**Hand-over after the visit to the fab-automation integrator**

They fit out 200 mm chip plants. Operators there still carry open wafer cassettes between stockers and tools, which brings in particles and breaks wafers. They want a clean-room carrier: a self-driving vehicle with a six-axis arm, a cassette gripper and a deck with four places.

- **Cassette:** SEMI E1, 25 slots, 206 mm high, 4 kg full, with pick-up flanges 272 mm across. Wafers must stay seated while driving.
- **Tool ports:** 900 mm above the floor, with the nest's centre up to 550 mm from the vehicle's side. Handover signals follow SEMI E84.
- **Aisles:** at most 1,200 mm long and 600 mm wide, bumpers included and arm parked. It must also move straight sideways.
- **Floor:** raised tiles with magnetic guide tape, up to 8 mm out of plane under one wheel. Their lift takes 320 kg.
- **Pace:** at least 0.8 m/s, and two hours' work between charges. Their chargers are 48 V.
- **Air:** ISO class 5 around the cassettes.
- **People** share the aisles. The vehicle must see them, stop before it hits them, and show from all sides that it is live.
- **Own tools:** they will also fit end effectors of their own, on ISO 9409-1-63-4-M6.

They will take 60 a year, and their service people want every drive reachable without lifting the arm off. Our cost should stay under 70,000 euros each.

We build this as a small machine and sheet-metal shop. There is no money for hard tooling that 60 a year can't pay back, and our deburring drum takes nothing longer than 300 mm.

## Design

## What the brief loads

The flange carries 8 kg: a 4 kg cassette and about 4 kg of gripper. The gripped cassette's base hangs 345 mm below the flange, and the flange 80 mm below the wrist axis. A 900 mm port therefore puts the wrist at 1,325 mm. The cassette's open side faces the tool, so its centre hangs 59 mm behind the wrist. With half the vehicle's width, the wrist must reach 272 + 550 + 59 = 881 mm sideways from the waist.

That reach tries to tip a narrow vehicle on an uneven floor. This conflict shapes the running gear.

## Four cassettes and an arm in 1,200 × 600

| Choice | Taken | Rejected, and why |
|---|---|---|
| Deck | two by two, 318 mm pitch | one row: 4 × 318 = 1,272 mm, too long |
| Deck surface | shallow roof, 10° each way | flat: nothing holds wafers in the open side |
| Arm's place | centre line, near the nose | middle: splits the deck and its mounts in two |
| Drive | four steered, driven wheels | two driven wheels and castors: no sideways travel |
| Floor contact | tail pair on a lockable rocker | springs: the body leans under the arm |
| Battery | sealed lead-acid | lithium: lighter, but dearer |

The 10° lean holds wafers against a sideways acceleration of 9.81 × tan 10° = 1.7 m/s² without friction.

## Soft on the floor, stiff under the arm

Springs of 60 N/mm would follow the floor. Their roll stiffness is 4 × 60,000 × 0.17² = 6,900 N m/rad, so the arm's estimated 208 N m at full side reach would lean the body 30 mrad, or 27 mm at port height.

Instead, the nose modules are bolted to the chassis and the tail modules to a rocker. It swings ±1.64°, which gives 336 × tan 1.64° = 9.6 mm under one wheel. A hydraulic strut locks it wherever it lies when the wheels brake. At an estimated 290 kg with one cassette, all four wheels then right the vehicle with about 2,845 N × 0.17 m = 480 N m. I estimate 420 N m in the arm's fastest moves, so there is little to spare, and nothing if the vehicle weighs only its 250 kg budget. The strut, 219 mm from the pivot, sees an estimated 1,490 × 168 / 219 = 1,140 N against its 2,500 N.

Each wheel gives 15 N m at 764°/s, which is 1.0 m/s on a 150 mm tyre. Rolling drag (57 N) and 0.5 m/s² (145 N) need 3.8 N m a wheel. Steering the most heavily loaded wheel on the spot needs about 815 N × 0.7 × 0.02 m = 11 N m; motor and 4:1 gears give 28.

## Torque along the arm

The shoulder-to-elbow distance is √(435² + 125²) = 453 mm and the forearm 535 mm, 988 mm in all. At port height that reaches 980 mm from the waist.

Strain wave reducers with their own crossed roller bearings carry the joints. At the shoulder, elbow and wrist pitch a second bearing supports the far side. Belts fold the motors into the housings, and the waist's into the body; on the shoulder axis, a 133 mm motor would stick out sideways. Roll uses a frameless motor round the cable passage.

| Axis | Needed, N m | Rated, N m |
|---|---|---|
| Waist | 16 kg m² × 1.57 rad/s / 0.3 s = 84 (inertia estimated) | 90 |
| Shoulder | 78 from the flange load, about 130 from the arm (estimate) | 302 |
| Elbow | 92 (estimate) | 112 |
| Roll | 4 × 9.81 × (0.32 + 0.18) = 20, tool held level | 24 |
| Wrist pitch | 20, the same case | 34 |
| Flange | acceleration only, tool hanging | 11 |

Waist and flange apart, these are holding torques. By estimate, a 0.3 s start adds 84 N m at the shoulder, 31 at the elbow and 6 at the roll. Elbow and roll then exceed their ratings for a moment, within their peaks of 204 and 54 N m.

The shoulder's rating is 1.27 N m × 3.4 × 100 × 0.7. Its 738 N m peak puts about 33 MPa in the arm tube (104 outside, 5 mm wall) across a row of twelve lamp holes. The holes' edges see up to three times that, 99 MPa, and 39 in an everyday start of 208 + 84 = 292 N m. Its aluminium yields near 240 MPa, and its fatigue strength is about 95.

## Holding a cassette without squeezing it

Each finger has a closed slot for a pick-up flange, with 2 mm of play. Shape carries the cassette, so the 80 N at the screw need not hold it by friction. A right- and left-hand screw centres both jaws and locks itself when power fails.

## Making sixty without dies

A 60,000 euro mould would add 1,000 euros to each vehicle in the first year. So large covers are vacuum formed, and odd small shapes are printed.

| Pieces | Material | Process | What it asks of the shape |
|---|---|---|---|
| Frame | S235 | sawn, laser-cut, welded | bearing and pedestal seats cut after welding |
| Rocker | 6061 | milled | bush bores reamed in line |
| Joint housings | A356 | sand cast, milled | 1° draft, 2 mm between cast faces |
| Arm tube, neck, pedestal | 6061 | turned | round seats and pilots |
| Steering gears | C45 | hobbed | clear run-out for the cutter |
| Body covers | ABS | vacuum formed, routed | draft, large radii |
| Doors; skirts | DC01; 5052 | laser-cut, bent | 0.3 mm chamfers, as they don't fit the drum |
| Deck | 304 | laser-cut, bent, ribs welded on | perforated for airflow |
| Guides, bezels, gear guards | PA12 | powder printed | none |
| Fingers | acetal | milled | slots open on the inner side |

Motors, reducers, bearings, belts, wheels, strut, safety devices and all electronics but the power and lamp boards are bought.

## Air, cables and people

A fan draws 60 m³/h in through the body's seams and blows it out through a HEPA filter at the floor. The chassis is sealed elsewhere. Lip seals and gasketed covers keep grease and belt dust in the arm.

The main harness runs through the hollow joints. Four wrist leads fill (2 × 6² + 2 × 4.5²) / 16² = 44 % of the roll liner. Their 9 mm plugs pass its 16 mm bore one after another. At the wrist one lead comes out and runs in a free loop to the camera; short leads go on from there to the gripper and its sensors. Hard stops at ±168° keep waist and roll from winding the harness up.

A stop button, four laser scanners, pressure-sensitive bumpers and door switches open a two-channel stop circuit, which cuts the drives' power and lets the spring brakes close. Two rows of twelve red lamps ring the upper arm, and one more stands on each corner of the body.

## Assembly and service

The frame is welded, machined and painted, then gets its running gear, battery, electronics rack and deck. The arm is built upward from the pedestal; wrist and gripper come from the bench. Each belt is looped round its motor pulley before the driven pulley goes on; at the waist, the loose motor is led into the loop instead. Doors pull off their magnets and give access to the waist's belt and motor; side covers open the other belt drives with the arm in place. The battery slides out sideways after both skirts and one scanner come off.

## Check against the brief

| Target | Verdict |
|---|---|
| Four places, 4 kg cassette | met, by estimate: every axis holds the load within its rating and starts it within its peak |
| Port at 900 mm, 550 mm out | met: 980 − 59 − 272 = 649 mm |
| 1,200 × 600 mm | met: 1,054 × 544 over the bumpers |
| Sideways travel | met: it takes 90° of steering, and the wheels have 135° each way |
| 8 mm floor error | met: 9.6 mm |
| 320 kg | to be weighed: budget 250 kg, but the pieces add up to an estimated 287, or 303 with four full cassettes |
| 0.8 m/s | met lengthwise: 1.0 m/s; sideways the safety relay allows only 0.15 m/s |
| Two hours, 48 V | voltage met: 4 × 12 = 48 V; hours to be tested. Half of 1,920 Wh allows 480 W on average |
| Wafers seated | to be tested |
| ISO class 5 | to be tested |
| Seeing people and stopping | to be tested: estimated 0.33 m stop in a 0.6 m field |
| Visible from all sides | to be tested: lamps ring the upper arm, but the forearm can hide them from the side it points to, which is the tail when parked. So each corner of the body has a lamp too, lit with the ring. Nothing on the body hides it from its own quarter, and 4 × 90° = 360° |
| SEMI E84 | to be tested: optical ports are fitted, but the infrared loss in their dark panes isn't measured yet |
| Guide tape, ISO 9409 flange | met: two magnetic floor sensors are fitted, and a flange with four M6 on a 63 mm circle and a 40 mm pilot |
| Drives reachable, arm in place | missed: belts and their motors are, but the roll motor needs the forearm dismantled, and the waist reducer the arm lifted off |
| 70,000 euros | not costed: the parts list must be priced before release; no dies, lead-acid cells and a plain steel frame serve it |

These weak spots stay open. The changes and checks they name, the buyer's answers to the questions below, the tests in the first and the last, and longer scanner slots if they prove needed, come before release:

- There are no anti-tip pads, so the controller limits the arm's acceleration: over the side, it halves that and the arm's speed, which leaves 208 + (420 − 208) / 2 = 314 N m against the 417 that right a 250 kg vehicle. Port moves get slower, and an emergency stop at full side reach must be tested, as the spring brakes ignore that limit. Its tipping moment must first be worked out from the brakes' torque; if it passes 417 N m, anti-tip pads or softer braking must be added.
- The hard stops of waist and roll suit teaching speed, not full speed. Blocks that absorb a full-speed hit must be drawn; the model has none yet.
- At the far deck place beside the arm, the sensor bar clears the shoulder by an estimated 7 mm with the jaws fully open. That must be measured on the first vehicle, and the jaws opened less there if it is short.
- The arm needs free scanner fields, up to 3.4 m round the waist, so passers-by will pause it.
- The scanners miss slivers close to the bumper; the contact edges cover those, but act only on touch. The controller therefore makes each start creep at 0.03 m/s until the slivers are passed, and the safety relay trips if it doesn't, so that the 3 mm it runs on stay within the edges' 6 mm of give; if a test leg fits into a sliver unseen, the scanners' slots must be lengthened too, and the model doesn't have longer ones.

To the buyer: can your service people accept taking the forearm apart for the roll motor, and lifting the arm off for the waist reducer? If not, the forearm must get a belt-driven roll motor under a side cover, as a ring motor can't leave sideways, and the pedestal a way out for the reducer below the propped arm. And do 0.15 m/s sideways and an arm that pauses for passers-by suit your pace?

design.py (build123d, millimetres) builds the pieces and their assembly, and ends with product, the parts list, where each made piece names the folder of its shop programs. Its other words: bodies: what moves as one, the first standing still; joins: how the copies of a body hold; joints: a tree, each at 0 in the pose drawn; holds_by: the pair that keeps a setting, or hand, or load; stops: copies that meet at the end of a range; loops: pins that close a linkage; couples: gears, screws, belts and cables; rolls: how it runs on the floor; cables: drawn only; order: each copy with the way it comes from, and how far; show: about six seconds of the product at work; along: threaded on before the wire is fixed; beside: lies by the product; in_place: wound, tied or threaded where it sits; carries: the load of its use; yearly: how many are made in a year; spec: the ratings, loads, sizes and flows of such a product; drives: what moves each axis; tools: tool points with their payload; unit: two parts of one bought reducer or screw. Part 1 of 7:

FILE: design.py
"""Clean-room wafer carrier: a vehicle on four steered wheels with a six-axis arm, a cassette gripper and a four-place deck."""

import functools
import math
from collections import namedtuple

from build123d import *


# ---- Body
HALF_LENGTH, HALF_WIDTH, CORNER_R = 515, 260, 100
SKIRT_Z, BELT_Z, SEAM_Z, TOP_Z = 25, 452, 845, 880  # lower edge, top of the bumper, seam of the top shell, top
NOSE_RAKE = 65  # the arm's end leans back by this above the bumper
SHELL, SEAM, DOOR_HALF = 4, 2, 296
EDGE_BREAK = 0.3  # cut edges that a hand meets are chamfered by this, or tumbled on small pieces
END_DRAFT = 1.2  # the sides narrow by this from the doors to the ends
BUMPER_H, BUMPER_T = 30, 12
WINDOW_X, NOSE_WINDOW_X, WINDOW_Z, WINDOW_L, WINDOW_H = 390, -380, 517, 140, 68
BEZEL_PLAY = 0.8  # all round a bezel, for the scatter of a formed cover; the adhesive fills it
BEZEL_LAP, BEZEL_END_LAP, BEZEL_FLANGE_TO, BEZEL_FLANGE_T = 12, 8, 405, 3  # a bezel's flange lies behind the cover's flat side
PANE_FROM, PANE_WRAP, PANE_Z, PANE_H, PANE_T = 362, 86, 335, 135, 2  # the lower panes wrap so many degrees round the corners
PANE_R, PANE_OPEN_TO, PANE_OPEN_Y, TRIM_W, TRIM_T = 26, 495, 178, 7, 3.5  # the opening behind a pane runs on round the corner, so that its scanner sees ahead
DOOR_T, GRIP_Z, GRIP_W, GRIP_H, GRIP_DEPTH = 2, 660, 17, 38, 16
SCAN_Z, SCAN_SLOT_H, END_SLOT, SIDE_SLOT = 88, 20, 420, 490  # four safety scanners look out through a slot in each end and each skirt, and their fields overlap at the corners
STOP_AT, AERIAL_AT = (-340, -202), (-300, -188)
CORNER_LAMPS_AT, LAMP_LEAD_HOLE = [(x, y) for x in (-388, 464) for y in (-172, 172)], 14  # the leads of the nose pair go down through the arm plate

# ---- Frame
TUBE, TUBE_WALL, TUBE_R = 40, 4, 6
POST_X, POST_Y, LEG_Z = 270, 213, 55  # the legs carry the skirts and covers, and one of them the rocker's lock strut
CHASSIS_Z, CHASSIS_T, CHASSIS_IN, RAIL_Z = 225, 8, 16, 810  # the plate ends so far inside the body
FLOOR_WINDOW, FLOOR_PANEL_T, FLOOR_LAP = ((-165, 165), (45, 200)), 1, 8
RAIL_FROM, RAIL_TO, CROSS_X = -395, 435, (-90, 200)
SEAL_SQUEEZE = 1.7  # of the strip round the chassis
ARM_PLATE_T, SPOT_FACE = 15, 1  # under the pedestal, where the 16 plate is spot-faced
BRACKET_Z, SKIRT_SCREW_Z, MAGNET_Z, MAGNET_H = (130, 380, 590, 770), (75, 260, 408), (490, 730), 7
DOOR_SWITCH_Z, DOOR_SWITCH_PITCH = 550, 24
RACK_T, RACK_X, RACK_HALF, RACK_FLANGE = 5, 65, 185, 36
CABLE_WAYS, CABLE_WAY_D = [(62, 562), (65, 422)], 30  # x and z in the rack
BUMPER_RAIL_Z, BUMPER_RAIL_WALL, BUMPER_RAIL_R, BUMPER_LEAD_HOLE = 435, 2, 3, 10
CRADLE_Z, CRADLE_HALF, CRADLE_SIDE, CRADLE_T, TRAY_T = 28, 212, 196, 3, 2
BATTERY, BATTERY_STOP_H, TERMINAL_X = (197, 165, 170), 24, 70
UPSTAND_X, UPSTAND_HALF, UPSTAND_H, MAIN_FUSE, BATTERY_PLUG = 124, 64, 160, (70, 30, 20), (80, 36, 20)
MAIN_FUSE_AT, BATTERY_PLUG_AT, POLE_PITCH = (130, 94), (142, 32), 16  # x and height on the tray
BATTERY_LEADS_AT, BATTERY_LEAD_HOLE = [(210, 224), (232, 224)], 14  # each pole has a bush of its own in the chassis
FAN_AT, FILTER, FILTER_RIM = (-280, 0), (130, 230, 50), 15
GUIDE_SENSOR_X, GUIDE_LEAD_X, SAFETY_SCANNER_X, SAFETY_LEAD_X, BRUSH_AT = 385, 360, 470, 412, (260, 0)
FLANK_SCANNER_Y, FLANK_LEAD_AT = 217, (5, 58)  # the bush of its lead, from the scanner
Mount = namedtuple("Mount", "m d height stud")  # rubber buffers
RACK_FOOT, RACK_STAY, ISOLATOR = Mount(6, 20, 20, 18), Mount(4, 15, 15, 10), Mount(8, 30, 30, 20)

# ---- Running gear
# A driven, steered wheel stands in each corner. The nose pair is bolted to the chassis and the tail pair to a rocker, so that all four keep their load on an uneven floor.
# While the wheels are braked a strut locks the rocker where it lies, and all four bear the arm's moment
WHEEL_X, WHEEL_Y, TAIL_WHEEL_Y = 390, 172, 168
ROCKER_GAP, ROCKER_T, ROCKER_SWING = 7, 13, 1.64  # it swings so many degrees each way, until its end meets the chassis
ROCKER_DROP = ROCKER_GAP + ROCKER_T
WHEELS = [((x, side * y, -drop), -side * 90) for x, y, drop in ((-WHEEL_X, WHEEL_Y, 0), (WHEEL_X, TAIL_WHEEL_Y, ROCKER_DROP)) for side in (-1, 1)]  # each module's place, and the way to its steering motor
WHEEL_R, FORK_GAP, FORK_T, FORK_Z = 75, 92, 6, 190
STEER_MODULE, STEER_TEETH, PINION_TEETH, STEER_FACE, STEER_Z, STEER_HUB = 2, 72, 18, 10, 198, 80
STEER_RANGE, STEER_STOP = 135, 138  # the controller's limit, and the hard stop behind it
PINION_BORE, PINION_KEYWAY, PINION_HUB, PINION_L, PINION_SINK = 12, 7.8, 22, 31, 4  # the end washer and its screw lie sunk in the pinion
STEER_CENTRES = STEER_MODULE * (STEER_TEETH + PINION_TEETH) / 2
SLEW_D, SLEW_H, SLEW_PILOT, SLEW_WAY, SLEW_INNER_PCD, SLEW_OUTER_PCD, GEARHEAD_PCD = 120, 15, 2, 88, 65, 105, 40
SLEW_Z = CHASSIS_Z + SLEW_PILOT - SLEW_H
GUARD_D, GUARD_LOBE_D, GUARD_WALL, GUARD_Z, GUARD_EAR_T, GUARD_PCD = 155, 55, 2, 192, 4, 168
STEER_MOTOR_D, STEER_MOTOR_PILOT, MOTOR_WAY, WHEEL_LEAD_WAY = 56, 25, 70, 30  # the tail's motors and leads swing in these holes of the chassis
MOTOR_COLLAR_D, MOTOR_COLLAR_T = 88, 1
FORK_NOTCH, FORK_LEAD_X, FORK_TIE_Z, FORK_TIE_PITCH = 44, 16.5, 134, 14
ROCKER_HALF, ROCKER_END_D, ROCKER_EAR_R, ROCKER_BLEND, ROCKER_RIB, ROCKER_RIB_TO, ROCKER_LOW, ROCKER_WINDOW = 49, 156, 12, 11, 14, 93, 186, 22
PIVOT_Z, PIVOT_D, PIVOT_L, PIVOT_PLAY = 202, 15.97, 11.5, 0.1  # the pins as ground, and the end play at each
PIVOT_BUSH_BORE, PIVOT_BUSH_D, PIVOT_BUSH_L, PIVOT_FLANGE_D, PIVOT_FLANGE_T = 16, 18, 12, 24, 1  # flanged bush, ISO 3547
TRUNNION_W, TRUNNION_T, TRUNNION_BELOW, TRUNNION_SINK, TRUNNION_PITCH = 50, 12, 13, 1, 34
STRUT_AT, STRUT_L, STRUT_STROKE, STRUT_LEAD_Y = (304.5, 219), 132, 16, 228
STRUT_BALL_D, STRUT_BALL_W, STRUT_BOSS, STRUT_STUD_D, STRUT_HOLE = 12.7, 9, (19, 16, 7), 14, 11  # the boss's length, its width, and its depth under the screw
SCANNER_AT = (448, 213)

# ---- Deck
DECK_X, DECK_HALF, DECK_SIDE, DECK_T = 141, 300, 222, 1.5
DECK_TILT, RIDGE_Z = 10, 968
PAN_H, RAIL_H, RAIL_T = 20, 53, 3
PAN_CORNER = 3.5  # the sides of a pan end so many thicknesses short of its corners
RAIL_LOW = TOP_Z + DECK_T + ISOLATOR.height
RAIL_SCREW_X, RAIL_SCREW_Z = (-272, -107, 107, 272), 946
DECK_TOP = RAIL_SCREW_Z + 12  # of its flanges
STATION_X, HOLE_PITCH, HOLE_D = 159, 19, 10
LEG_STOP_T, LEG_STOP_H = 5, 24
RIB_X, RIB_T, RIB_HALF = [k * HOLE_PITCH for k in (-12, -4, 4, 12)], 3, 212
ISOLATOR_X, ISOLATOR_Y = 250, 204
CASSETTE_Y, SEAT_SWITCH_Y, GUIDE_SOLE, GUIDE_SCREWS = -20, -130, 4, [(122, -78), (122, -32)]
SEAT_HEAD, SEAT_SINK, SEAT_LENGTH, SEAT_STROKE = 14.4, 1.2, 22, 8  # a seat switch lies flush in the deck, and a seated cassette presses its plunger home
CASSETTE_H, CASSETTE_HALF, CASSETTE_D = 206, 108, 190  # SEMI E1 open cassette for 200 mm wafers

# ---- Arm
WAIST_X, SHOULDER_Z, PEDESTAL_R, PEDESTAL_TOP, COLLAR_SEAM = -308, 1197, 118, 915, 0.6
ELBOW_OFFSET, ELBOW_RISE, FOREARM, HAND_DROP = 125, 435, 535, 80
POSE = (-12, 3, 24.6)
PEDESTAL_Z = RAIL_Z + TUBE + ARM_PLATE_T
WAIST_SEAT, FOOT_PCD, PILOT_D, SEAL_RING_PCD = 880, 190, 130, 172
DRAFT, RIM, GASKET, SQUEEZED = 1, 7.5, 1.5, 1  # a foam gasket as cut, and under its cover
PRESS, GLUE, SLIP, BOND = 0.02, 0.03, 0.1, 0.05  # ground journals (m5) are so much over their bearing; the play of bonded fits, of large pilots, and of the links' bonded spigots
BEARING_ROOM = 1  # the reducer alone sets a joint's length: the second bearing's seat is so much deeper, and its outer ring is bonded where it comes to lie
SEAL_GRIP, SEAL_LIP = 0.3, 0.6  # a shaft seal is so much larger than its seat, and so much smaller than its track
TRACK_D, TRACK_L, TRACK_WALL = 140, 18, 0.25  # the waist seal runs on a hardened sleeve
CAST_GAP = 2  # between a cast barrel and the cast floor of the slot in which it turns
MARK_D, MARK_DEPTH = 3.5, 1.5  # each joint has two dimples, which stand side by side at its zero
Fork = namedtuple("Fork", "gap floor face bore")  # half the gap between the cheeks, the side floors, the side faces, the far bore
SHOULDER_FORK, ELBOW_FORK, WRIST_FORK = Fork(62, 72, 82, 127), Fork(57, 66, 75, 80), Fork(41, 47, 54, 65)
SHOULDER_R, SHOULDER_DROP, FOOT_R, HUB_R = 96, 164, 79, 89
ACCESS_D, ACCESS_SEAT_D, ACCESS_SEAT_DEPTH, ACCESS_COVER_D, ACCESS_COVER_T = 90, 104, 2, 102, 1.5  # the hole under the hub, its cast rebate and its cover
HUB_PAD = (42, 98, 58)  # the flat under the arm tube: half its length, its height, half its width
ARM_D, ARM_BORE, ARM_FROM, ARM_TO, ARM_SCREW_IN = 104, 94, 100, 355, 11
LAMP_H, LAMP_COLUMNS = 60, 12
LAMP_POSTS, LAMP_POST_PCD, LAMP_RISE, BOARD_T = (25, 10), 80, 2.5, 1.6
LAMP_START, LAMP_DEPTH, LAMP_PLUG, LAMP_LINK = 15, 14.2, (26, 4), (26, -4)
ELBOW_R, ELBOW_BACK, ELBOW_CORNER, BARREL_R = 76, 77, 58, 72
SLEEVE_D, SLEEVE_FROM, SLEEVE_CONE, SLEEVE_TO = 112, 78, 215, 238
ROLL_SEAT, ROLL_PCD, STATOR_AT, ROLL_WEB = 192, 96, 128, 116
NECK_D, NECK_BORE, NECK_TO, NECK_SCREW_IN = 68, 60, 305, 9
LINER_D, LINER_BORE, LINER_FROM, LINER_TO, SUPPORT_D, SUPPORT_TO = 17, 16, 72, 218, 70, 79
SOCKET_PLATE_T, SOCKET_PLATE_PCD, WRIST_PLUG_PCD, WRIST_PLUG_D, WRIST_PLUG_L, WRIST_SOCKET_L = 2, 51, 22, 9, 26, 10
WRIST_R, WRIST_BACK, WRIST_BACK_HALF, WRIST_SLOT, KNUCKLE_R, KNUCKLE_D = 51, 200, 46, 78, 48, 79
FOOT_BLEND, BARREL_BLEND, KNUCKLE_BLEND = 8, 5, 8
TOOL_SEAT, CARRIER_PCD, BUFFER_AT = 58, 38, (-69, 31)
OUTLET_AT = (-140, -22)
TOOL_PCD, TOOL_D, TOOL_PILOT, TOOL_PILOT_DEPTH, TOOL_M = 63, 79.97, 40, 6, 6  # ISO 9409-1-63-4-M6: 80 h8 outside, 40 H7 inside, and a pin hole 6 H7 on the pitch circle
TOOL_DOWEL = Pos(TOOL_PCD / 2, 0, 0)

# Strain wave units with their own crossed roller bearing
Unit = namedtuple("Unit", "od flange pcd screws m body depth out out_d out_pcd out_screws out_m shaft bore tail")
WAIST_UNIT = Unit(147, 11, 132, 12, 5, 115, 32.5, 25, 97, 72, 12, 5, 45, 36, 23.5)
SHOULDER_UNIT = Unit(170, 11, 156, 12, 6, 140, 9, 45, 118, 88, 12, 6, 20, 0, 17.5)
ELBOW_UNIT = Unit(115, 9, 102, 12, 4, 90, 3, 36, 76, 57, 12, 4, 12, 0, 11.5)
ROLL_UNIT = Unit(84, 7, 74, 12, 3, 64, 28.5, 20, 54, 40, 12, 3, 24, 19, 14)
WRIST_UNIT = Unit(84, 6, 75, 8, 3, 64, 3, 31, 54, 44, 6, 4, 10, 0, 11.5)
TOOL_UNIT = Unit(72, 6, 63, 8, 3, 54, 22, 12, 48, 28, 6, 4, 8, 0, 26)

# Hard stops of waist and roll, which keep the harness from being wound up: a pin in the link meets a block on two of the reducer's flange screws
Stop = namedtuple("Stop", "base height bore pin pin_l pin_in")  # the block's foot, its nose's height and inner diameter; the pin's diameter, length and depth in the link
WAIST_STOP, ROLL_STOP = Stop(5, 11, WAIST_UNIT.body, 8, 28, 22), Stop(4, 20, NECK_D + 2, 5, 16, 10)
STOP_ANGLE, STOP_BLOCK_AT, WAIST_STOP_PCD = 168, 15, 125  # each way from the joint's zero; the block's place round the flange; the waist pin's circle

# AC servo motors with brake and absolute encoder
Servo = namedtuple("Servo", "side length pilot pcd m shaft reach")
SERVO_400, SERVO_200 = Servo(60, 133, 50, 70, 5, 14, 30), Servo(60, 116, 50, 70, 5, 11, 30)
SERVO_100, SERVO_50 = Servo(40, 100, 30, 46, 4, 8, 25), Servo(40, 88, 30, 46, 4, 8, 25)
SHAFT_KEYS = {14: (5, 2), 11: (4, 1.5), 8: (3, 1.2)}  # DIN 6885: the key's width, and its height above the shaft

# Toothed belts (HTD): pitch, width, teeth of the belt, of the joint's pulley and of the motor's; the way to the motor
Belt = namedtuple("Belt", "pitch width teeth large small angle")
WAIST_BELT, SHOULDER_BELT = Belt(5, 15, 90, 48, 24, 0), Belt(5, 15, 110, 68, 20, -90)
ELBOW_BELT, WRIST_BELT, TOOL_BELT = Belt(3, 9, 122, 60, 24, 164), Belt(3, 9, 162, 72, 30, 180), Belt(3, 9, 105, 30, 30, 180)
WAIST_POSTS, SHOULDER_POSTS, PLATE_T = 40, 10, 3  # the posts bring each motor's shaft under its belt
WAIST_MOTOR_Z = RAIL_Z + TUBE - WAIST_POSTS - PLATE_T
WAIST_HUB_PCD, WAIST_HUB_WEB = 40.5, 5  # the waist's pulley is bolted to the end of the hollow input shaft
LARGE_PLATE_SCREWS, SMALL_PLATE_SCREWS, WAIST_PLATE_SCREWS = (80, 36), (28, 58), (36, 76)  # the waist's posts stand outside its belt
ELBOW_PLATE_SCREWS = [(-42, -20), (-42, 8), (42, -20), (42, 20)]
MOTOR_TRAVEL, MOTOR_ROOM = 1.5, 2.5  # a motor slides so far each way to tighten its belt, and then still has so much room in its milled window
MITRE_TEETH, MITRE_BACK = 24, 22  # module 1

# ---- Gripper: x along the jaws, z up from the tool flange
HAND_HALF, HAND_SIDE, HAND_H, HAND_TOP, HAND_WALL, HAND_COVER = 82, 37, 98, 8, 10, 3
JAW_Z, JAW_FROM, JAW_TO, JAW_SIDE, JAW_STROKE = -62, 116, 160, 24, 20
FINGER_TOP, FINGER_FRONT, FINGER_BACK, WING_HALF, WING_L, WING_T = -112, -76, 54, 136, 106, 4
CASSETTE_PLAY, LIP_L, LIP_T = 2, 12, 4  # a slot in each finger shuts a flange of the cassette in, with so much play above it
ROD_D, ROD_FROM, SLIDER_FROM, SLIDER_L, JAW_LEAD = 20, 26, 12, 32, 2
ROD_SIZE, ROD_SEAT = ROD_D - 0.06, ROD_D - 0.03  # as ground, to run in its bush
ROD_TO, ROD_PIN_X, ROD_SCREW_X, JAW_PIN_Y = JAW_FROM + 12, 31, 39, 6.5  # a pin clocks each rod in its slider, and another the jaw on its rod
JAW_RAIL_X, JAW_RAIL_L, JAW_RAIL_PITCH, CARRIAGE_X, CARRIAGE_HOLES = 39.5, 60, 25, 27, (15, 20)  # miniature rail 12
JAW_TEETH, JAW_PINION_TEETH = 40, 20  # module 1
JAW_CENTRES = (JAW_TEETH + JAW_PINION_TEETH) / 2
CAMERA_AT, CAMERA_Z, CAMERA_BRACKET_T = (50, 136), 6, 4  # it stands out far enough to clear the wrist's covers on either side
CAMERA, CAMERA_PCD, CAMERA_BOOT, C_MOUNT = (36, 44, 36), 36, 38, (25.4, 0.794)  # the lens's thread is 1"-32
BAR_W, BAR_T, BAR_TOP, BAR_END = 26, 12, -100, -286
# A cassette is mapped at the port: the open jaws come down astride it, 52 toward its open side, where the beam points at the wafers' centre from 122 off their edge.
# From 134 above the gripping height to 18 below it the beam passes all 25 slots
BEAM_Z, BEAM_AIM, MAPPING_HEAD = -300, 225, (12, 12, 14)

# ---- Metric screws
PITCH = {2.5: 0.45, 3: 0.5, 4: 0.7, 5: 0.8, 6: 1, 8: 1.25, 10: 1.5, 12: 1.75}
CLEAR = {2.5: 2.9, 3: 3.4, 4: 4.5, 5: 5.5, 6: 6.6, 8: 9, 10: 11}
CAP_HEAD = {2.5: (4.5, 2), 3: (5.5, 2.5), 4: (7, 3), 5: (8.5, 4), 6: (10, 5), 8: (13, 6), 10: (16, 8)}  # ISO 4762: head, key
BUTTON_HEAD = {3: (5.7, 1.65, 2), 4: (7.6, 2.2, 2.5), 5: (9.5, 2.75, 3), 6: (10.5, 3.3, 4), 8: (14, 4.4, 5)}  # ISO 7380: head, height, key

UP, DOWN = (Align.CENTER, Align.CENTER, Align.MIN), (Align.CENTER, Align.CENTER, Align.MAX)
CUT = Mode.SUBTRACT
FLIP, Z_TO_X, Z_TO_Y = Rot(180, 0, 0), Rot(0, 90, 0), Rot(-90, 0, 0)


def lift(z):
    return Pos(0, 0, z)


def turn(angle):
    return Rot(0, 0, angle)


def ring(pcd, count, start=0):
    """Places on a bolt circle."""
    return [turn(start + 360 * k / count) * Pos(pcd / 2, 0, 0) for k in range(count)]


def radial(d, count, start=0):
    """Places round a tube, each looking outward."""
    return [place * Z_TO_X for place in ring(d, count, start)]


def grid(dx, dy):
    return [Pos(i * dx / 2, j * dy / 2, 0) for i in (-1, 1) for j in (-1, 1)]


def spots(points):
    return [Pos(*point) for point in points]


def on(frame, places):
    return [frame * place for place in places]


def belt_centres(belt):
    r1, r2, centres = belt.large * belt.pitch / math.tau, belt.small * belt.pitch / math.tau, 100
    for _ in range(30):
        a = math.asin((r1 - r2) / centres)
        centres = (belt.teeth * belt.pitch - r1 * (math.pi + 2 * a) - r2 * (math.pi - 2 * a)) / (2 * math.cos(a))
    return centres


def motor_at(belt):
    return Pos(belt_centres(belt) * math.cos(math.radians(belt.angle)), belt_centres(belt) * math.sin(math.radians(belt.angle)), 0)


def hub_length(belt):
    return 8 if belt.pitch == 5 else 6


def belt_rise(belt):
    """From the hub's end to the middle of the belt."""
    return hub_length(belt) + 2 + belt.width / 2


# ---- Frames of the links. From the shoulder on, z is the pitch axis and points to the belt side.
WAIST = Pos(WAIST_X, 0, 0)
SHOULDER = WAIST * turn(POSE[0]) * lift(SHOULDER_Z) * Rot(90, 0, 0)
UPPER = SHOULDER * turn(-POSE[1])
ELBOW = UPPER * Pos(ELBOW_OFFSET, ELBOW_RISE, 0)
FORE = ELBOW * turn(-POSE[2])
DECK = Pos(DECK_X, 0, 0)
SLOPE = lift(RIDGE_Z) * Rot(DECK_TILT, 0, 0)  # top of the deck's near half
TOOL_WAY = -(FORE.inverse() * SLOPE).z_axis.direction
ROLL = Rot(math.degrees(math.atan2(-TOOL_WAY.Z, -TOOL_WAY.Y)), 0, 0)
WRIST = FORE * ROLL * Pos(FOREARM, 0, 0)
KNUCKLE = WRIST * turn(-math.degrees(math.acos(TOOL_WAY.X)))
HAND = Pos((KNUCKLE * Pos(HAND_DROP, 0, 0)).position) * Rot(DECK_TILT, 0, 0)
ARM_AXIS, FORE_AXIS, NECK_AXIS, TOOL_AXIS = UPPER * Z_TO_Y, FORE * Z_TO_X, FORE * ROLL * Z_TO_X, KNUCKLE * Z_TO_X


# ---- Features, used inside BuildPart
def disc(d, z0, z1, mode=Mode.ADD, at=Location()):
    with Locations(at * lift(min(z0, z1))):
        Cylinder(d / 2, abs(z1 - z0), align=UP, mode=mode)


def block(x, y, z, mode=Mode.ADD):
    with Locations((sum(x) / 2, sum(y) / 2, sum(z) / 2)):
        Box(abs(x[1] - x[0]), abs(y[1] - y[0]), abs(z[1] - z[0]), mode=mode)


def drilled(places, d, depth):
    with Locations(*places):
        Cylinder(d / 2, depth, align=DOWN, mode=CUT)


def tapped(places, m, depth):
    """Blind threads, drilled three pitches deeper."""
    drilled(places, m, depth)
    drilled(places, m - PITCH[m], depth + 3 * PITCH[m])


def dowelled(places, d, depth, deeper=2):
    """Blind reamed holes, drilled a little deeper."""
    drilled(places, d, depth)
    drilled(places, round(d - 0.25, 1), depth + deeper)


def zero_mark(r, z, angle=0, at=Location()):
    drilled([at * turn(angle) * Pos(r + 0.5, 0, z) * Z_TO_X], MARK_D, MARK_DEPTH + 0.5)


def countersunk(places, m, depth):
    drilled(places, CLEAR[m], depth)
    with Locations(*[place * lift(0.5) for place in places]):
        Cone(m / 2, 1.12 * m + 0.5, 0.62 * m + 0.5, align=DOWN, mode=CUT)


def seat(place, d, depth, lead=0.5):
    """A bore with a lead-in chamfer."""
    drilled([place], d, depth)
    with Locations(place):
        Cone(d / 2, d / 2 + lead, lead, align=DOWN, mode=CUT)


def rims(part, d, z):
    """The round edges of that diameter at that height."""
    return [e for e in part.edges().filter_by(GeomType.CIRCLE) if abs(e.radius - d / 2) < 0.01 and abs(e.arc_center.Z - z) < 0.01]


def slab(sketch, z0, z1, mode=Mode.ADD, taper=0):
    extrude(lift(z0) * sketch, amount=abs(z1 - z0), dir=(0, 0, 1 if z1 > z0 else -1), taper=taper, mode=mode)


def rounded(x, y, r):
    with BuildSketch() as outline:
        with Locations((sum(x) / 2, sum(y) / 2)):
            RectangleRounded(x[1] - x[0], y[1] - y[0], r)
    return outline.sketch


def corners(sketch):
    """The vertices where an outline has a kink."""
    def kinked(vertex):
        a, b = (edge.tangent_at(Vector(vertex)) for edge in sketch.edges() if vertex in edge.vertices())
        return abs(a.dot(b)) < 0.999

    return sketch.vertices().filter_by(kinked)


def inset(sketch, by):
    return Sketch([Face(sketch.face().outer_wire().offset_2d(-by))])


def folded(points, t, r):
    """The section of a bent sheet whose middle runs through the points; r is the inside radius."""
    with BuildSketch() as section:
        with BuildLine():
            FilletPolyline(*points, radius=r + t / 2)
            offset(amount=t / 2, side=Side.BOTH, kind=Kind.INTERSECTION)
        make_face()
        for tip, before in ((points[0], points[1]), (points[-1], points[-2])):  # square ends
            way = Vector(tip) - Vector(before)
            with Locations(Pos(*tip) * turn(math.degrees(math.atan2(way.Y, way.X)))):
                Rectangle(t, 1.2 * t, align=(Align.MIN, Align.CENTER), mode=CUT)
    return section.sketch


def gear_outline(module, teeth, backlash=0.1):
    """Involute teeth of 20 degrees, one of them on +x."""
    pitch_r = module * teeth / 2
    base, tip, root = pitch_r * math.cos(math.radians(20)), pitch_r + module, pitch_r - 1.25 * module
    involute = lambda r: math.tan(math.acos(min(base / r, 1))) - math.acos(min(base / r, 1))
    half = lambda r: (math.pi * module / 2 - backlash) / (2 * pitch_r) + involute(pitch_r) - involute(r)
    polar = lambda r, a: (r * math.cos(a), r * math.sin(a))
    start, edges = max(base, root), []
    for k in range(teeth):
        a = math.tau * k / teeth
        for side in (-1, 1):
            edges.append(Edge.make_three_point_arc(*[polar(r, a + side * half(r)) for r in (start, (start + tip) / 2, tip)]))
            if start > root:
                edges.append(Edge.make_line(polar(root, a + side * half(start)), polar(start, a + side * half(start))))
        edges.append(Edge.make_line(polar(tip, a - half(tip)), polar(tip, a + half(tip))))
        edges.append(Edge.make_line(polar(root, a + half(start)), polar(root, a + math.tau / teeth - half(start))))
    return Sketch([Face(Wire.combine(edges)[0])])


# ======== Arm: castings, each as its outer body, its room and its machined features
def shoulder_outline():
    with BuildSketch() as outline:
        with Locations((0, -SHOULDER_DROP / 2)):
            SlotCenterToCenter(SHOULDER_DROP, 2 * SHOULDER_R, rotation=90)
    return outline.sketch


def elbow_outline():
    back = -ELBOW_OFFSET - ELBOW_BACK
    with BuildSketch() as outline:
        with BuildLine():
            FilletPolyline((0, ELBOW_R), (back, ELBOW_R), (back, -ELBOW_R), (0, -ELBOW_R), radius=ELBOW_CORNER)
            ThreePointArc((0, -ELBOW_R), (ELBOW_R, 0), (0, ELBOW_R))
        make_face()
    return outline.sketch


def wrist_outline():
    a = math.asin((WRIST_R - WRIST_BACK_HALF) / WRIST_BACK)
    x, y = -WRIST_R * math.sin(a), WRIST_R * math.cos(a)
    back = y - (WRIST_BACK + x) * math.tan(a)
    with BuildSketch() as outline:
        with BuildLine():
            FilletPolyline((x, y), (-WRIST_BACK, back), (-WRIST_BACK, -back), (x, -y), radius=28)
            ThreePointArc((x, -y), (WRIST_R, 0), (x, y))
        make_face()
    return outline.sketch


def face_outline(outline, fork):
    """The outline where the draft has narrowed it to the side face."""
    return inset(outline, fork.face * math.tan(math.radians(DRAFT)))


def cover_screws(outline, fork, count):
    path = inset(face_outline(outline, fork), 3.5).face().outer_wire()
    return [Pos(path.position_at((k + 0.3) / count)) for k in range(count)]


def both_sides(places, z):
    """The places on both side faces, each looking outward."""
    return on(lift(z), places) + [lift(-z) * place * FLIP for place in places]


def drafted(outline, half):
    slab(outline, 0, half, taper=DRAFT)
    slab(outline, 0, -half, taper=DRAFT)


def fork_features(outline, fork, unit, screws):
    """Side floors, the two bores, the reducer's bolt circle, and the threads of the covers."""
    recess = inset(face_outline(outline, fork), RIM)
    slab(recess, fork.floor, fork.face, CUT)
    slab(recess, -fork.floor, -fork.face, CUT)
    seat(lift(fork.floor), unit.body, fork.floor - fork.gap)
    seat(FLIP * lift(fork.floor), fork.bore + GLUE, fork.floor - fork.gap)
    drilled(on(lift(fork.floor), ring(unit.pcd, unit.screws)), unit.m, fork.floor - fork.gap)
    tapped(both_sides(cover_screws(outline, fork, screws), fork.face), 3, 8)


def blend(part, radius, near):
    """Fillets the edges in which a neck runs into its body."""
    straight = (GeomType.LINE, GeomType.CIRCLE)
    fillet([e for e in part.edges() if e.geom_type not in straight and near(e.position_at(0.5))], radius)


def between_faces(half):
    """Trims a body to its side faces, into which its blends run out."""
    split(bisect_by=Plane.XY.offset(half), keep=Keep.BOTTOM)
    split(bisect_by=Plane.XY.offset(-half), keep=Keep.TOP)


FOOT_Y = WAIST_SEAT + WAIST_UNIT.out - SHOULDER_Z  # the waist reducer's output face, from the shoulder axis
FOOT_WEB, SLOT_Y = 12, -HUB_R - CAST_GAP
SHOULDER_MOTOR, ELBOW_MOTOR = motor_at(SHOULDER_BELT), motor_at(ELBOW_BELT)
WRIST_MOTOR, TOOL_MOTOR, WAIST_MOTOR = motor_at(WRIST_BELT), motor_at(TOOL_BELT), motor_at(WAIST_BELT)
SHOULDER_PLATE = SHOULDER_MOTOR * turn(90)
WAIST_STOP_PIN = Z_TO_Y * lift(FOOT_Y - 2) * ring(WAIST_STOP_PCD, 1, STOP_BLOCK_AT + 180)[0] * FLIP


@functools.cache
def shoulder_body(stock=0):
    with BuildPart() as body:
        drafted(shoulder_outline(), SHOULDER_FORK.face + 2 * FOOT_BLEND)
        disc(2 * FOOT_R, FOOT_Y + TRACK_L, -SHOULDER_DROP - 10, at=Z_TO_Y * turn(90))
        blend(body, FOOT_BLEND, lambda p: p.Y < -SHOULDER_DROP and abs(math.hypot(p.X, p.Z) - FOOT_R) < 0.1)
        between_faces(SHOULDER_FORK.face + stock)
        disc(TRACK_D + 2 * stock, FOOT_Y - 2 - stock, FOOT_Y + TRACK_L, at=Z_TO_Y)
    return body.part


def motor_window(plate, servo, stock=0):
    """Cored undersize, and milled in the set-up that drills the plate's screw holes."""
    half = servo.side / 2 + MOTOR_ROOM - stock
    return plate * rounded((-half - MOTOR_TRAVEL, half + MOTOR_TRAVEL), (-half, half), 6)


def shoulder_windows(stock=0):
    """The openings in the belt side and in the cable side."""
    with BuildSketch() as near:
        add(motor_window(SHOULDER_PLATE, SERVO_400, stock))
        add(rounded((0, 74), (-191.5, -128), 12))
    return near.sketch, rounded((-55, 55), (-226, -126), 36)


@functools.cache
def shoulder_room(stock=0):
    fork = SHOULDER_FORK
    with BuildPart() as room:
        slab(inset(shoulder_outline(), 7), -fork.gap - 2, fork.gap + 2)
        block((-100, 100), (SLOT_Y - 7, 100), (-100, 100), CUT)
        fillet(room.edges(), 5)
        disc(110, FOOT_Y + FOOT_WEB, -SHOULDER_DROP, at=Z_TO_Y)
        disc(ACCESS_D, -SHOULDER_DROP, 0, at=Z_TO_Y)  # the driver reaches the waist's screws through here
        disc(ACCESS_SEAT_D, SLOT_Y - ACCESS_SEAT_DEPTH, 0, at=Z_TO_Y)
        block((-120, 120), (SLOT_Y, 120), (-fork.gap, fork.gap))
        near, far = shoulder_windows(stock)
        slab(near, 0, fork.face + 30)
        slab(far, 0, -fork.face - 30)
    return room.part


def make_shoulder_housing():
    fork, unit = SHOULDER_FORK, WAIST_UNIT
    with BuildPart() as housing:
        add(shoulder_body())
        add(shoulder_room(), mode=CUT)
        fork_features(shoulder_outline(), fork, SHOULDER_UNIT, 8)
        drilled(on(FLIP * lift(fork.floor), ring(fork.bore + 12, 6)), 4, fork.floor - fork.gap)
        drilled(on(SHOULDER_PLATE * lift(fork.floor), grid(*LARGE_PLATE_SCREWS)), 4, fork.floor - fork.gap)
        foot = Z_TO_Y * lift(FOOT_Y - 2) * FLIP
        seat(foot, unit.out_d, 2)
        drilled([foot], 34, FOOT_WEB + 2)
        drilled(on(foot, ring(unit.out_pcd, unit.out_screws)), CLEAR[5], FOOT_WEB + 2)
        dowelled([WAIST_STOP_PIN], WAIST_STOP.pin - PRESS, WAIST_STOP.pin_in)
        zero_mark(SHOULDER_R - 1, fork.gap + 6)
        zero_mark(FOOT_R, FOOT_Y + TRACK_L + 6, 90, Z_TO_Y)
    return housing.part


def barrel_features(fork, unit, seal, bearing):
    """The seal's seat, the pocket and web for the reducer, and the far bearing's seat."""
    half, web = fork.gap - 1, fork.floor + unit.flange - unit.out
    seat(lift(half), *seal)
    drilled([lift(half)], unit.body + 3, half - web - 2)
    drilled([lift(half)], unit.out_d, half - web)
    drilled(on(lift(web), ring(unit.out_pcd, unit.out_screws, 30)), CLEAR[unit.out_m], 10)
    if bearing:
        seat(FLIP * lift(half), *bearing)


SHOULDER_WEB, ELBOW_WEB, WRIST_WEB = (f.floor + u.flange - u.out for f, u in ((SHOULDER_FORK, SHOULDER_UNIT), (ELBOW_FORK, ELBOW_UNIT), (WRIST_FORK, WRIST_UNIT)))
WEB_T = 8
ARM_SCREWS = on(lift(ARM_FROM + ARM_SCREW_IN), radial(ARM_D, 8, 22.5))
HEAD_SCREWS = on(lift(ARM_TO - ARM_SCREW_IN), radial(ARM_D, 4, 45))
SPIGOT, ARM_CORE, HUB_CORE_AT, HUB_OPENING, BARREL_OPENING, BARREL_CORE, NECK_CORE = 34, 66, 6, 116, 70, 52, 42
ARM_DOWELS = [lift(y) * radial(ARM_D, 1, 90)[0] for y in (ARM_FROM + SPIGOT / 2, ARM_TO - SPIGOT / 2)]  # they set the elbow's axis parallel to the shoulder's


@functools.cache
def hub_body(stock=0):
    half = SHOULDER_FORK.gap - 1 + stock
    with BuildPart() as body:
        disc(2 * HUB_R, -half, half)
        disc(ARM_D, 0, ARM_FROM + stock, at=Z_TO_Y)
        blend(body, 7, lambda p: p.Y > 50)
        for side in (1, -1):
            extrude(Plane.YZ * rounded((60, HUB_PAD[1]), (-HUB_PAD[2], HUB_PAD[2]), 4), amount=HUB_PAD[0], dir=(side, 0, 0), taper=1.5)
        disc(ARM_BORE - BOND + 2 * stock, ARM_FROM, ARM_FROM + SPIGOT + stock, at=Z_TO_Y)
    return body.part


@functools.cache
def hub_room(stock=0):
    with BuildPart() as room:
        disc(2 * HUB_R - 14, -42, SHOULDER_WEB - WEB_T - 4)
        fillet(room.edges().filter_by(GeomType.CIRCLE), 6)
        disc(HUB_OPENING, -90, SHOULDER_WEB - WEB_T - stock)
        disc(ARM_CORE, 0, ARM_FROM + SPIGOT + 36, at=Z_TO_Y * Pos(0, HUB_CORE_AT, 0))
    return room.part


def make_shoulder_hub():
    with BuildPart() as hub:
        add(hub_body())
        add(hub_room(), mode=CUT)
        barrel_features(SHOULDER_FORK, SHOULDER_UNIT, (156, 7), (125 + GLUE, 13 + BEARING_ROOM))
        drilled(on(Z_TO_Y, ARM_SCREWS), 5, 26)
        drilled([Z_TO_Y * ARM_DOWELS[0]], 5 - PRESS, 26)
        zero_mark(HUB_R, SHOULDER_FORK.gap - 6)
    return hub.part


HEAD_AXIS = Pos(-ELBOW_OFFSET, -ELBOW_RISE, 0) * Z_TO_Y  # the upper arm's axis in the elbow head
HEAD_END, HEAD_SLOT = ARM_TO - SPIGOT, BARREL_R + CAST_GAP


@functools.cache
def head_body(stock=0):
    with BuildPart() as body:
        drafted(elbow_outline(), ELBOW_FORK.face + stock)
        disc(ARM_D, ARM_TO - stock, ELBOW_RISE - 30, at=HEAD_AXIS)
        disc(ARM_BORE - BOND + 2 * stock, HEAD_END - stock, ARM_TO, at=HEAD_AXIS)
    return body.part


def head_windows(stock=0):
    x, y, _ = ELBOW_MOTOR.position
    with BuildSketch() as near:
        add(motor_window(ELBOW_MOTOR, SERVO_200, stock))
        add(rounded((x - 42, x + 28), (-54, y - 20), 16))
    return near.sketch, rounded((x - 60, x + 28), (-50, 44), 24)


@functools.cache
def head_room(stock=0):
    fork = ELBOW_FORK
    with BuildPart() as room:
        slab(inset(elbow_outline(), 6), -fork.gap - 2, fork.gap + 2)
        block((-BARREL_R - 7, 100), (-100, 100), (-100, 100), CUT)
        fillet(room.edges(), 4)
        disc(ARM_CORE, HEAD_END - 35, ELBOW_RISE - 20, at=HEAD_AXIS)
        block((-HEAD_SLOT, 100), (-100, 100), (-fork.gap, fork.gap))
        near, far = head_windows(stock)
        slab(near, 0, fork.face + 30)
        slab(far, 0, -fork.face - 30)
    return room.part


def make_elbow_head():
    fork = ELBOW_FORK
    with BuildPart() as head:
        add(head_body())
        add(head_room(), mode=CUT)
        fork_features(elbow_outline(), fork, ELBOW_UNIT, 6)
        drilled(on(FLIP * lift(fork.floor), ring(fork.bore + 12, 6)), 4, fork.floor - fork.gap)
        drilled(on(ELBOW_MOTOR * lift(fork.floor), spots(ELBOW_PLATE_SCREWS)), 4, fork.floor - fork.gap)
        drilled(on(HEAD_AXIS, HEAD_SCREWS), 5, 22)
        drilled([HEAD_AXIS * ARM_DOWELS[1]], 5 - PRESS, 22)
        for angle in (24, 80):
            zero_mark(ELBOW_R - 1, fork.gap + 5, angle)
        tapped(on(HEAD_AXIS * lift(HEAD_END), LAMP_SCREWS), 3, 7)
    return head.part


@functools.cache
def barrel_body(stock=0):
    half = ELBOW_FORK.gap - 1 + stock
    with BuildPart() as body:
        disc(2 * BARREL_R, -half - BARREL_BLEND, half + BARREL_BLEND, at=turn(180))
        disc(SLEEVE_D - 2, 0, SLEEVE_FROM + stock, at=Z_TO_X)
        blend(body, BARREL_BLEND, lambda p: p.X > 0)
        between_faces(half)
    return body.part


@functools.cache
def barrel_room(stock=0):
    with BuildPart() as room:
        disc(2 * BARREL_R - 14, -40, ELBOW_WEB - WEB_T - 4)
        fillet(room.edges().filter_by(GeomType.CIRCLE), 6)
        disc(BARREL_OPENING, -85, ELBOW_WEB - WEB_T - stock)
        disc(BARREL_CORE, 0, SLEEVE_FROM + 35, at=Z_TO_X)
    return room.part


def make_elbow_barrel():
    with BuildPart() as barrel:
        add(barrel_body())
        add(barrel_room(), mode=CUT)
        barrel_features(ELBOW_FORK, ELBOW_UNIT, (105, 7), (78 + GLUE, 10 + BEARING_ROOM))
        seat(Z_TO_X * lift(SLEEVE_FROM), 76, 4)
        tapped(on(Z_TO_X * lift(SLEEVE_FROM), ring(ROLL_PCD, 8, 22.5)), 4, 9)
        zero_mark(BARREL_R, ELBOW_FORK.gap - 6, 80)
        zero_mark(SLEEVE_D / 2 - 1, SLEEVE_FROM - 16, 90, Z_TO_X)
    return barrel.part


NECK_IN_FORK = Pos(-FOREARM, 0, 0) * Z_TO_X
NECK_SCREWS = on(lift(NECK_TO - NECK_SCREW_IN), radial(NECK_D, 4, 45))
NECK_END, PAD_Y = NECK_TO - 28, WRIST_R + 1
NECK_DOWEL = lift((NECK_END + NECK_TO) / 2) * radial(NECK_D, 1)[0]
SOCKET_PLATE = NECK_IN_FORK * lift(NECK_END) * FLIP  # on the end of the fork's spigot
SOCKET_PLATE_SCREWS = ring(SOCKET_PLATE_PCD, 2, 90)
WRIST_PLUGS = dict(zip(("J5", "camera", "J6", "gripper"), on(lift(SOCKET_PLATE_T), ring(WRIST_PLUG_PCD, 4))))
OUTLET = Pos(OUTLET_AT[0], PAD_Y, OUTLET_AT[1]) * Z_TO_Y
OUTLET_SCREWS, OUTLET_SOCKET = spots([(-41, 0), (41, 0)]), Pos(-36, 0, 16) * Rot(0, -90, 0)


@functools.cache
def wrist_body(stock=0):
    with BuildPart() as body:
        drafted(wrist_outline(), WRIST_FORK.face + stock)
        disc(NECK_D, NECK_TO - stock, FOREARM - WRIST_BACK + 20, at=NECK_IN_FORK)
        blend(body, 5, lambda p: p.X < 20 - WRIST_BACK and abs(p.Y) < 35 and abs(p.Z) < 35)
        disc(NECK_BORE - BOND + 2 * stock, NECK_END - stock, NECK_TO, at=NECK_IN_FORK)
        slab(rounded((OUTLET_AT[0] - 47, OUTLET_AT[0] + 47), (38, PAD_Y + 1 + stock), 1), 0, OUTLET_AT[1] - 14, taper=DRAFT)  # pad of the cable outlet
    return body.part


def wrist_windows():
    return (rounded((-189, -87), (-23, 23), 5),) * 2


@functools.cache
def wrist_room(stock=0):
    fork = WRIST_FORK
    with BuildPart() as room:
        slab(inset(wrist_outline(), 6), -fork.gap, fork.gap)
        block((-WRIST_SLOT - 5, 100), (-100, 100), (-100, 100), CUT)
        fillet(room.edges(), 3)
        disc(NECK_CORE, NECK_END - 32, FOREARM - WRIST_BACK + 25, at=NECK_IN_FORK)
        block((-WRIST_SLOT, 75), (-75, 75), (-fork.gap, fork.gap))
        slab(wrist_windows()[0], -fork.face - 25, fork.face + 25)
    return room.part


def make_wrist_fork():
    fork = WRIST_FORK
    with BuildPart() as housing:
        add(wrist_body())
        split(bisect_by=Plane(OUTLET), keep=Keep.BOTTOM)
        add(wrist_room(), mode=CUT)
        fork_features(wrist_outline(), fork, WRIST_UNIT, 6)
        drilled(on(WRIST_MOTOR * lift(fork.floor), grid(*SMALL_PLATE_SCREWS)), 3, fork.floor - fork.gap)
        drilled(on(TOOL_MOTOR * FLIP * lift(fork.floor), grid(*SMALL_PLATE_SCREWS)), 3, fork.floor - fork.gap)
        drilled(on(NECK_IN_FORK, NECK_SCREWS), 4, 14)
        drilled([NECK_IN_FORK * NECK_DOWEL], 4 - PRESS, 14)
        tapped(on(SOCKET_PLATE, SOCKET_PLATE_SCREWS), 3, 8)
        zero_mark(WRIST_R - 1, -fork.gap - 3.5, -80)
        drilled([OUTLET], 16, 16)
        drilled(on(OUTLET, OUTLET_SCREWS), 3, 16)
        for side in (1, -1):
            drilled([Pos(BUFFER_AT[0], side * BUFFER_AT[1], fork.floor)], 4 - PRESS, 2 * fork.floor)
    return housing.part


KNUCKLE_END = HAND_DROP - 12


@functools.cache
def knuckle_body(stock=0):
    half = WRIST_FORK.gap - 1 + stock
    with BuildPart() as body:
        disc(2 * KNUCKLE_R, -half - KNUCKLE_BLEND, half + KNUCKLE_BLEND, at=turn(180))
        disc(KNUCKLE_D, 0, KNUCKLE_END + stock, at=Z_TO_X)
        blend(body, KNUCKLE_BLEND, lambda p: p.X > 0)
        between_faces(half)
    return body.part

def make_wrist_knuckle():
    half, unit = WRIST_FORK.gap - 1, TOOL_UNIT
    far = FLIP * lift(half)
    with BuildPart() as knuckle:
        add(knuckle_body())
        barrel_features(WRIST_FORK, WRIST_UNIT, (72, 5), None)
        seat(far, 28, half + 14)
        drilled(on(far, ring(WRIST_UNIT.out_pcd, WRIST_UNIT.out_screws, 30)), 7.5, half + WRIST_WEB - 6)
        tapped(on(far, ring(CARRIER_PCD, 3, 60)), 3, 8)
        end = Z_TO_X * lift(KNUCKLE_END)
        drilled([end], unit.od + 1, KNUCKLE_END - TOOL_SEAT)
        seat(Z_TO_X * lift(TOOL_SEAT), unit.body, unit.depth + 0.5)
        drilled([end], 27, KNUCKLE_END - 5)
        tapped(on(Z_TO_X * lift(TOOL_SEAT), ring(unit.pcd, unit.screws, 22.5)), 3, 7)
        zero_mark(KNUCKLE_R, 5 - half, -80)
    return knuckle.part


# ======== Arm: turned pieces
def make_pedestal():
    unit, top = WAIST_UNIT, PEDESTAL_TOP - PEDESTAL_Z
    floor = WAIST_SEAT - PEDESTAL_Z
    with BuildPart() as pedestal:
        disc(2 * PEDESTAL_R, 0, top)
        disc(PILOT_D - SLIP, -5, 0)  # pilot in the arm plate
        fillet(rims(pedestal, 2 * PEDESTAL_R, top), 5)
        chamfer(rims(pedestal, PILOT_D - SLIP, -5), 1)
        for z in (top - 12, top - 22):  # the two rings round the collar
            disc(2 * PEDESTAL_R, z - 1, z + 1, CUT)
            disc(2 * PEDESTAL_R - 2, z - 1, z + 1)
        block((-SEAM / 2, SEAM / 2), (-PEDESTAL_R, COLLAR_SEAM - PEDESTAL_R), (0, top), CUT)  # and its upright seam
        drilled([lift(top)], unit.od + 3, top - floor)
        seat(lift(floor), unit.body, floor + 5)
        tapped(on(lift(floor), ring(unit.pcd, unit.screws)), 5, 10)
        tapped(on(lift(top), ring(SEAL_RING_PCD, 12, 15)), 3, 8)
        tapped(on(FLIP, ring(FOOT_PCD, 8, 22.5)), 10, 18)
    return pedestal.part


def make_seal_ring():
    with BuildPart() as seal_ring:
        disc(184, 0, 7)
        chamfer(rims(seal_ring, 184, 7), 1)
        seat(lift(7), 156, 7)
        countersunk(on(lift(7), ring(SEAL_RING_PCD, 12, 15)), 3, 7)
        drilled([Pos(0, SEAL_RING_PCD / 2, 7)], MARK_D, MARK_DEPTH)
    return seal_ring.part


def make_waist_liner():  # keeps the harness off the spinning input shaft
    d, bore, length = 34, 29, 105
    with BuildPart() as liner:
        disc(d - 1.6, -length, -12)
        disc(d - 0.2, -12, 0)
        disc(d + 6, 0, 2)
        seat(lift(2), bore, length + 2)
        seat(lift(-length) * FLIP, bore, 1, 0.4)
    return liner.part


def make_roll_liner():  # a steel tube, held at both ends, keeps the harness off the rotor shaft
    with BuildPart() as liner:
        disc(LINER_D, LINER_FROM, LINER_TO)
        disc(LINER_BORE, LINER_FROM, LINER_TO, CUT)
    return liner.part


def make_liner_support():  # the liner's free end turns in it, and its bell mouth leads the harness in
    mouth = LINER_FROM - 6
    with BuildPart() as support:
        disc(SUPPORT_D - 0.2, SLEEVE_FROM - 3, SUPPORT_TO)
        disc(LINER_D + 11, mouth, SUPPORT_TO)
        disc(LINER_BORE, mouth, SUPPORT_TO, CUT)
        fillet(rims(support, LINER_BORE, mouth), 4)
        seat(lift(SUPPORT_TO), LINER_D + 0.3, SUPPORT_TO - LINER_FROM + 1, 1)
        slab(rounded((-SUPPORT_D, -17), (-7, 7), 6), mouth, SUPPORT_TO, CUT)  # the roll motor's lead passes here
    return support.part


def make_support_sleeve(fork, journal, width, stock):  # carries the cable side's bearing
    cheek, size = fork.floor - fork.gap, journal + PRESS + 2 * stock
    with BuildPart() as sleeve:
        disc(fork.bore + 22, 0, 3)
        disc(fork.bore - SLIP, 1 - cheek, 0)
        disc(journal + 5, -cheek - 1, 0)
        disc(size, -cheek - 1 - width, 0)
        chamfer(rims(sleeve, size, -cheek - 1 - width) + rims(sleeve, fork.bore - SLIP, 1 - cheek), 0.5)
        seat(lift(3), journal - 8, cheek + width + 4, 2)
        drilled(on(lift(3), ring(fork.bore + 12, 6)), CLEAR[4], 3)
        drilled(on(lift(3), ring(fork.bore + 12, 2, 30)), 4, 3)  # two of its screws jack it out of the bearing
    return sleeve.part


def make_shoulder_sleeve(stock=0):
    return make_support_sleeve(SHOULDER_FORK, 100, 13, stock)


def make_elbow_sleeve(stock=0):
    return make_support_sleeve(ELBOW_FORK, 60, 10, stock)


LAMP_BOARD_Y = HEAD_END - sum(LAMP_POSTS) - 2 * BOARD_T, HEAD_END - LAMP_POSTS[1] - BOARD_T  # undersides of the two boards
LAMP_ROWS = [y + BOARD_T + LAMP_RISE for y in LAMP_BOARD_Y]
LAMP_SCREWS = [place * FLIP for place in ring(LAMP_POST_PCD, 3)]
LAMPS = [lift(y) * place for y in LAMP_ROWS for place in radial(ARM_D, LAMP_COLUMNS, LAMP_START)]


def make_arm_tube():
    with BuildPart() as tube:
        disc(ARM_D, ARM_FROM, ARM_TO)
        disc(ARM_BORE - 2, ARM_FROM, ARM_TO, CUT)
        seat(lift(ARM_TO), ARM_BORE, 80)
        seat(lift(ARM_FROM) * FLIP, ARM_BORE, SPIGOT + 2)
        countersunk(ARM_SCREWS, 5, 8)
        countersunk(HEAD_SCREWS, 5, 8)
        drilled(ARM_DOWELS, 5.02, 8)
        drilled(LAMPS, 10, 8)
    return tube.part


def make_lamp_lens():
    with BuildPart() as lens:
        disc(ARM_D + 5, -LAMP_H / 2, LAMP_H / 2)
        chamfer(lens.edges().filter_by(GeomType.CIRCLE), 0.8)
        disc(ARM_D + 0.2, -LAMP_H / 2, LAMP_H / 2, CUT)
    return lens.part


def make_lamp_board():
    with BuildPart() as board:
        disc(92, 0, BOARD_T)
        disc(40, 0, BOARD_T, CUT)
        drilled(on(lift(BOARD_T), ring(LAMP_POST_PCD, 3)), 3.2, BOARD_T)
    return board.part


SLEEVE_SCREWS = on(lift(SLEEVE_FROM + 6), radial(SLEEVE_D, 2, 0)[:1] + radial(SLEEVE_D, 1, -90))
BRAKE_PCD = 52


def make_roll_housing():
    unit = ROLL_UNIT
    with BuildPart() as housing:
        disc(75.97, SLEEVE_FROM - 3, SLEEVE_FROM)
        disc(SLEEVE_D - 6.4, SLEEVE_FROM, SLEEVE_FROM + 12)
        disc(unit.od, SLEEVE_FROM, ROLL_SEAT)
        chamfer(rims(housing, 75.97, SLEEVE_FROM - 3), 0.5)
        disc(68, SLEEVE_FROM - 3, ROLL_WEB, CUT)
        seat(lift(SLEEVE_FROM - 3) * FLIP, SUPPORT_D, SUPPORT_TO - SLEEVE_FROM + 3)
        seat(lift(ROLL_SEAT), unit.body, 31)
        drilled([lift(ROLL_SEAT)], 60.04, ROLL_SEAT - STATOR_AT)
        drilled([lift(ROLL_SEAT)], 37 + GLUE, ROLL_SEAT - ROLL_WEB - 3 + BEARING_ROOM)
        drilled([lift(ROLL_SEAT)], 33, ROLL_SEAT - ROLL_WEB)
        drilled(on(lift(STATOR_AT), ring(BRAKE_PCD, 3)), 3, STATOR_AT - ROLL_WEB)
        drilled(on(lift(STATOR_AT), ring(BRAKE_PCD - 2, 1, 180)), 7, STATOR_AT - ROLL_WEB)  # the stator's lead
        tapped(on(lift(ROLL_SEAT), ring(unit.pcd, unit.screws)), 3, 7)
        drilled(on(lift(SLEEVE_FROM + 12), ring(ROLL_PCD, 8, 22.5)), CLEAR[4], 12)
        tapped([place * lift(-3.2) for place in SLEEVE_SCREWS], 3, 6)
    return housing.part


ROLL_TAIL = ROLL_SEAT - ROLL_UNIT.depth - ROLL_UNIT.tail
ROLL_SHAFT_SCREWS = on(lift(ROLL_TAIL + 6), radial(36, 4)[:2])


def make_roll_shaft(stock=0):
    with BuildPart() as shaft:
        disc(24.98, SLEEVE_FROM + 4, ROLL_WEB + 2)
        disc(25 + PRESS / 2 + 2 * stock, ROLL_WEB + 2, ROLL_WEB + 10)
        disc(28, ROLL_WEB + 10, STATOR_AT + 2)
        disc(32.96, STATOR_AT + 2, STATOR_AT + 19)
        disc(36, STATOR_AT + 19, ROLL_TAIL + 12)
        chamfer(rims(shaft, 24.98, SLEEVE_FROM + 4), 0.5)
        disc(ROLL_UNIT.bore, SLEEVE_FROM, ROLL_SEAT, CUT)
        seat(lift(ROLL_TAIL + 12), ROLL_UNIT.shaft + 0.02, 12)
        drilled(ROLL_SHAFT_SCREWS, 4, 9)
    return shaft.part


def make_forearm_sleeve():
    r, nose = SLEEVE_D / 2, NECK_D / 2 + 0.6
    with BuildPart() as sleeve:
        with BuildSketch(Plane.XZ) as wall:
            Polygon((r, SLEEVE_FROM + 0.5), (r, SLEEVE_CONE), (nose, SLEEVE_TO), (nose, SLEEVE_TO - 4.4), (r - 3, SLEEVE_CONE - 1.2), (r - 3, SLEEVE_FROM + 0.5), align=None)
            fillet([v for v in wall.vertices() if abs(v.Y - SLEEVE_CONE) < 2], 4)
        revolve(axis=Axis.Z)
        countersunk(SLEEVE_SCREWS, 3, 5)
        zero_mark(r, SLEEVE_CONE - 6)
    return sleeve.part


ROLL_OUT = ROLL_SEAT + ROLL_UNIT.out
ROLL_STOP_PIN = lift(ROLL_OUT + WEB_T / 2) * radial(NECK_D, 1, STOP_BLOCK_AT + 180)[0]


def make_forearm_neck():
    unit = ROLL_UNIT
    with BuildPart() as neck:
        disc(NECK_D, ROLL_OUT - 2, NECK_TO)
        seat(lift(ROLL_OUT - 2) * FLIP, unit.out_d, 2)
        seat(lift(NECK_TO), NECK_BORE, NECK_TO - ROLL_OUT - WEB_T)
        seat(lift(ROLL_OUT + WEB_T), LINER_BORE, WEB_T, 1)
        seat(lift(ROLL_OUT) * FLIP, LINER_D + SLIP, LINER_TO - ROLL_OUT)
        drilled(on(lift(ROLL_OUT + WEB_T), ring(unit.out_pcd, unit.out_screws)), CLEAR[3], WEB_T)
        countersunk(NECK_SCREWS, 4, 6)
        drilled([NECK_DOWEL], 4.02, 6)
        dowelled([ROLL_STOP_PIN], ROLL_STOP.pin - PRESS, ROLL_STOP.pin_in)
        zero_mark(NECK_D / 2, SLEEVE_TO + 4)
    return neck.part
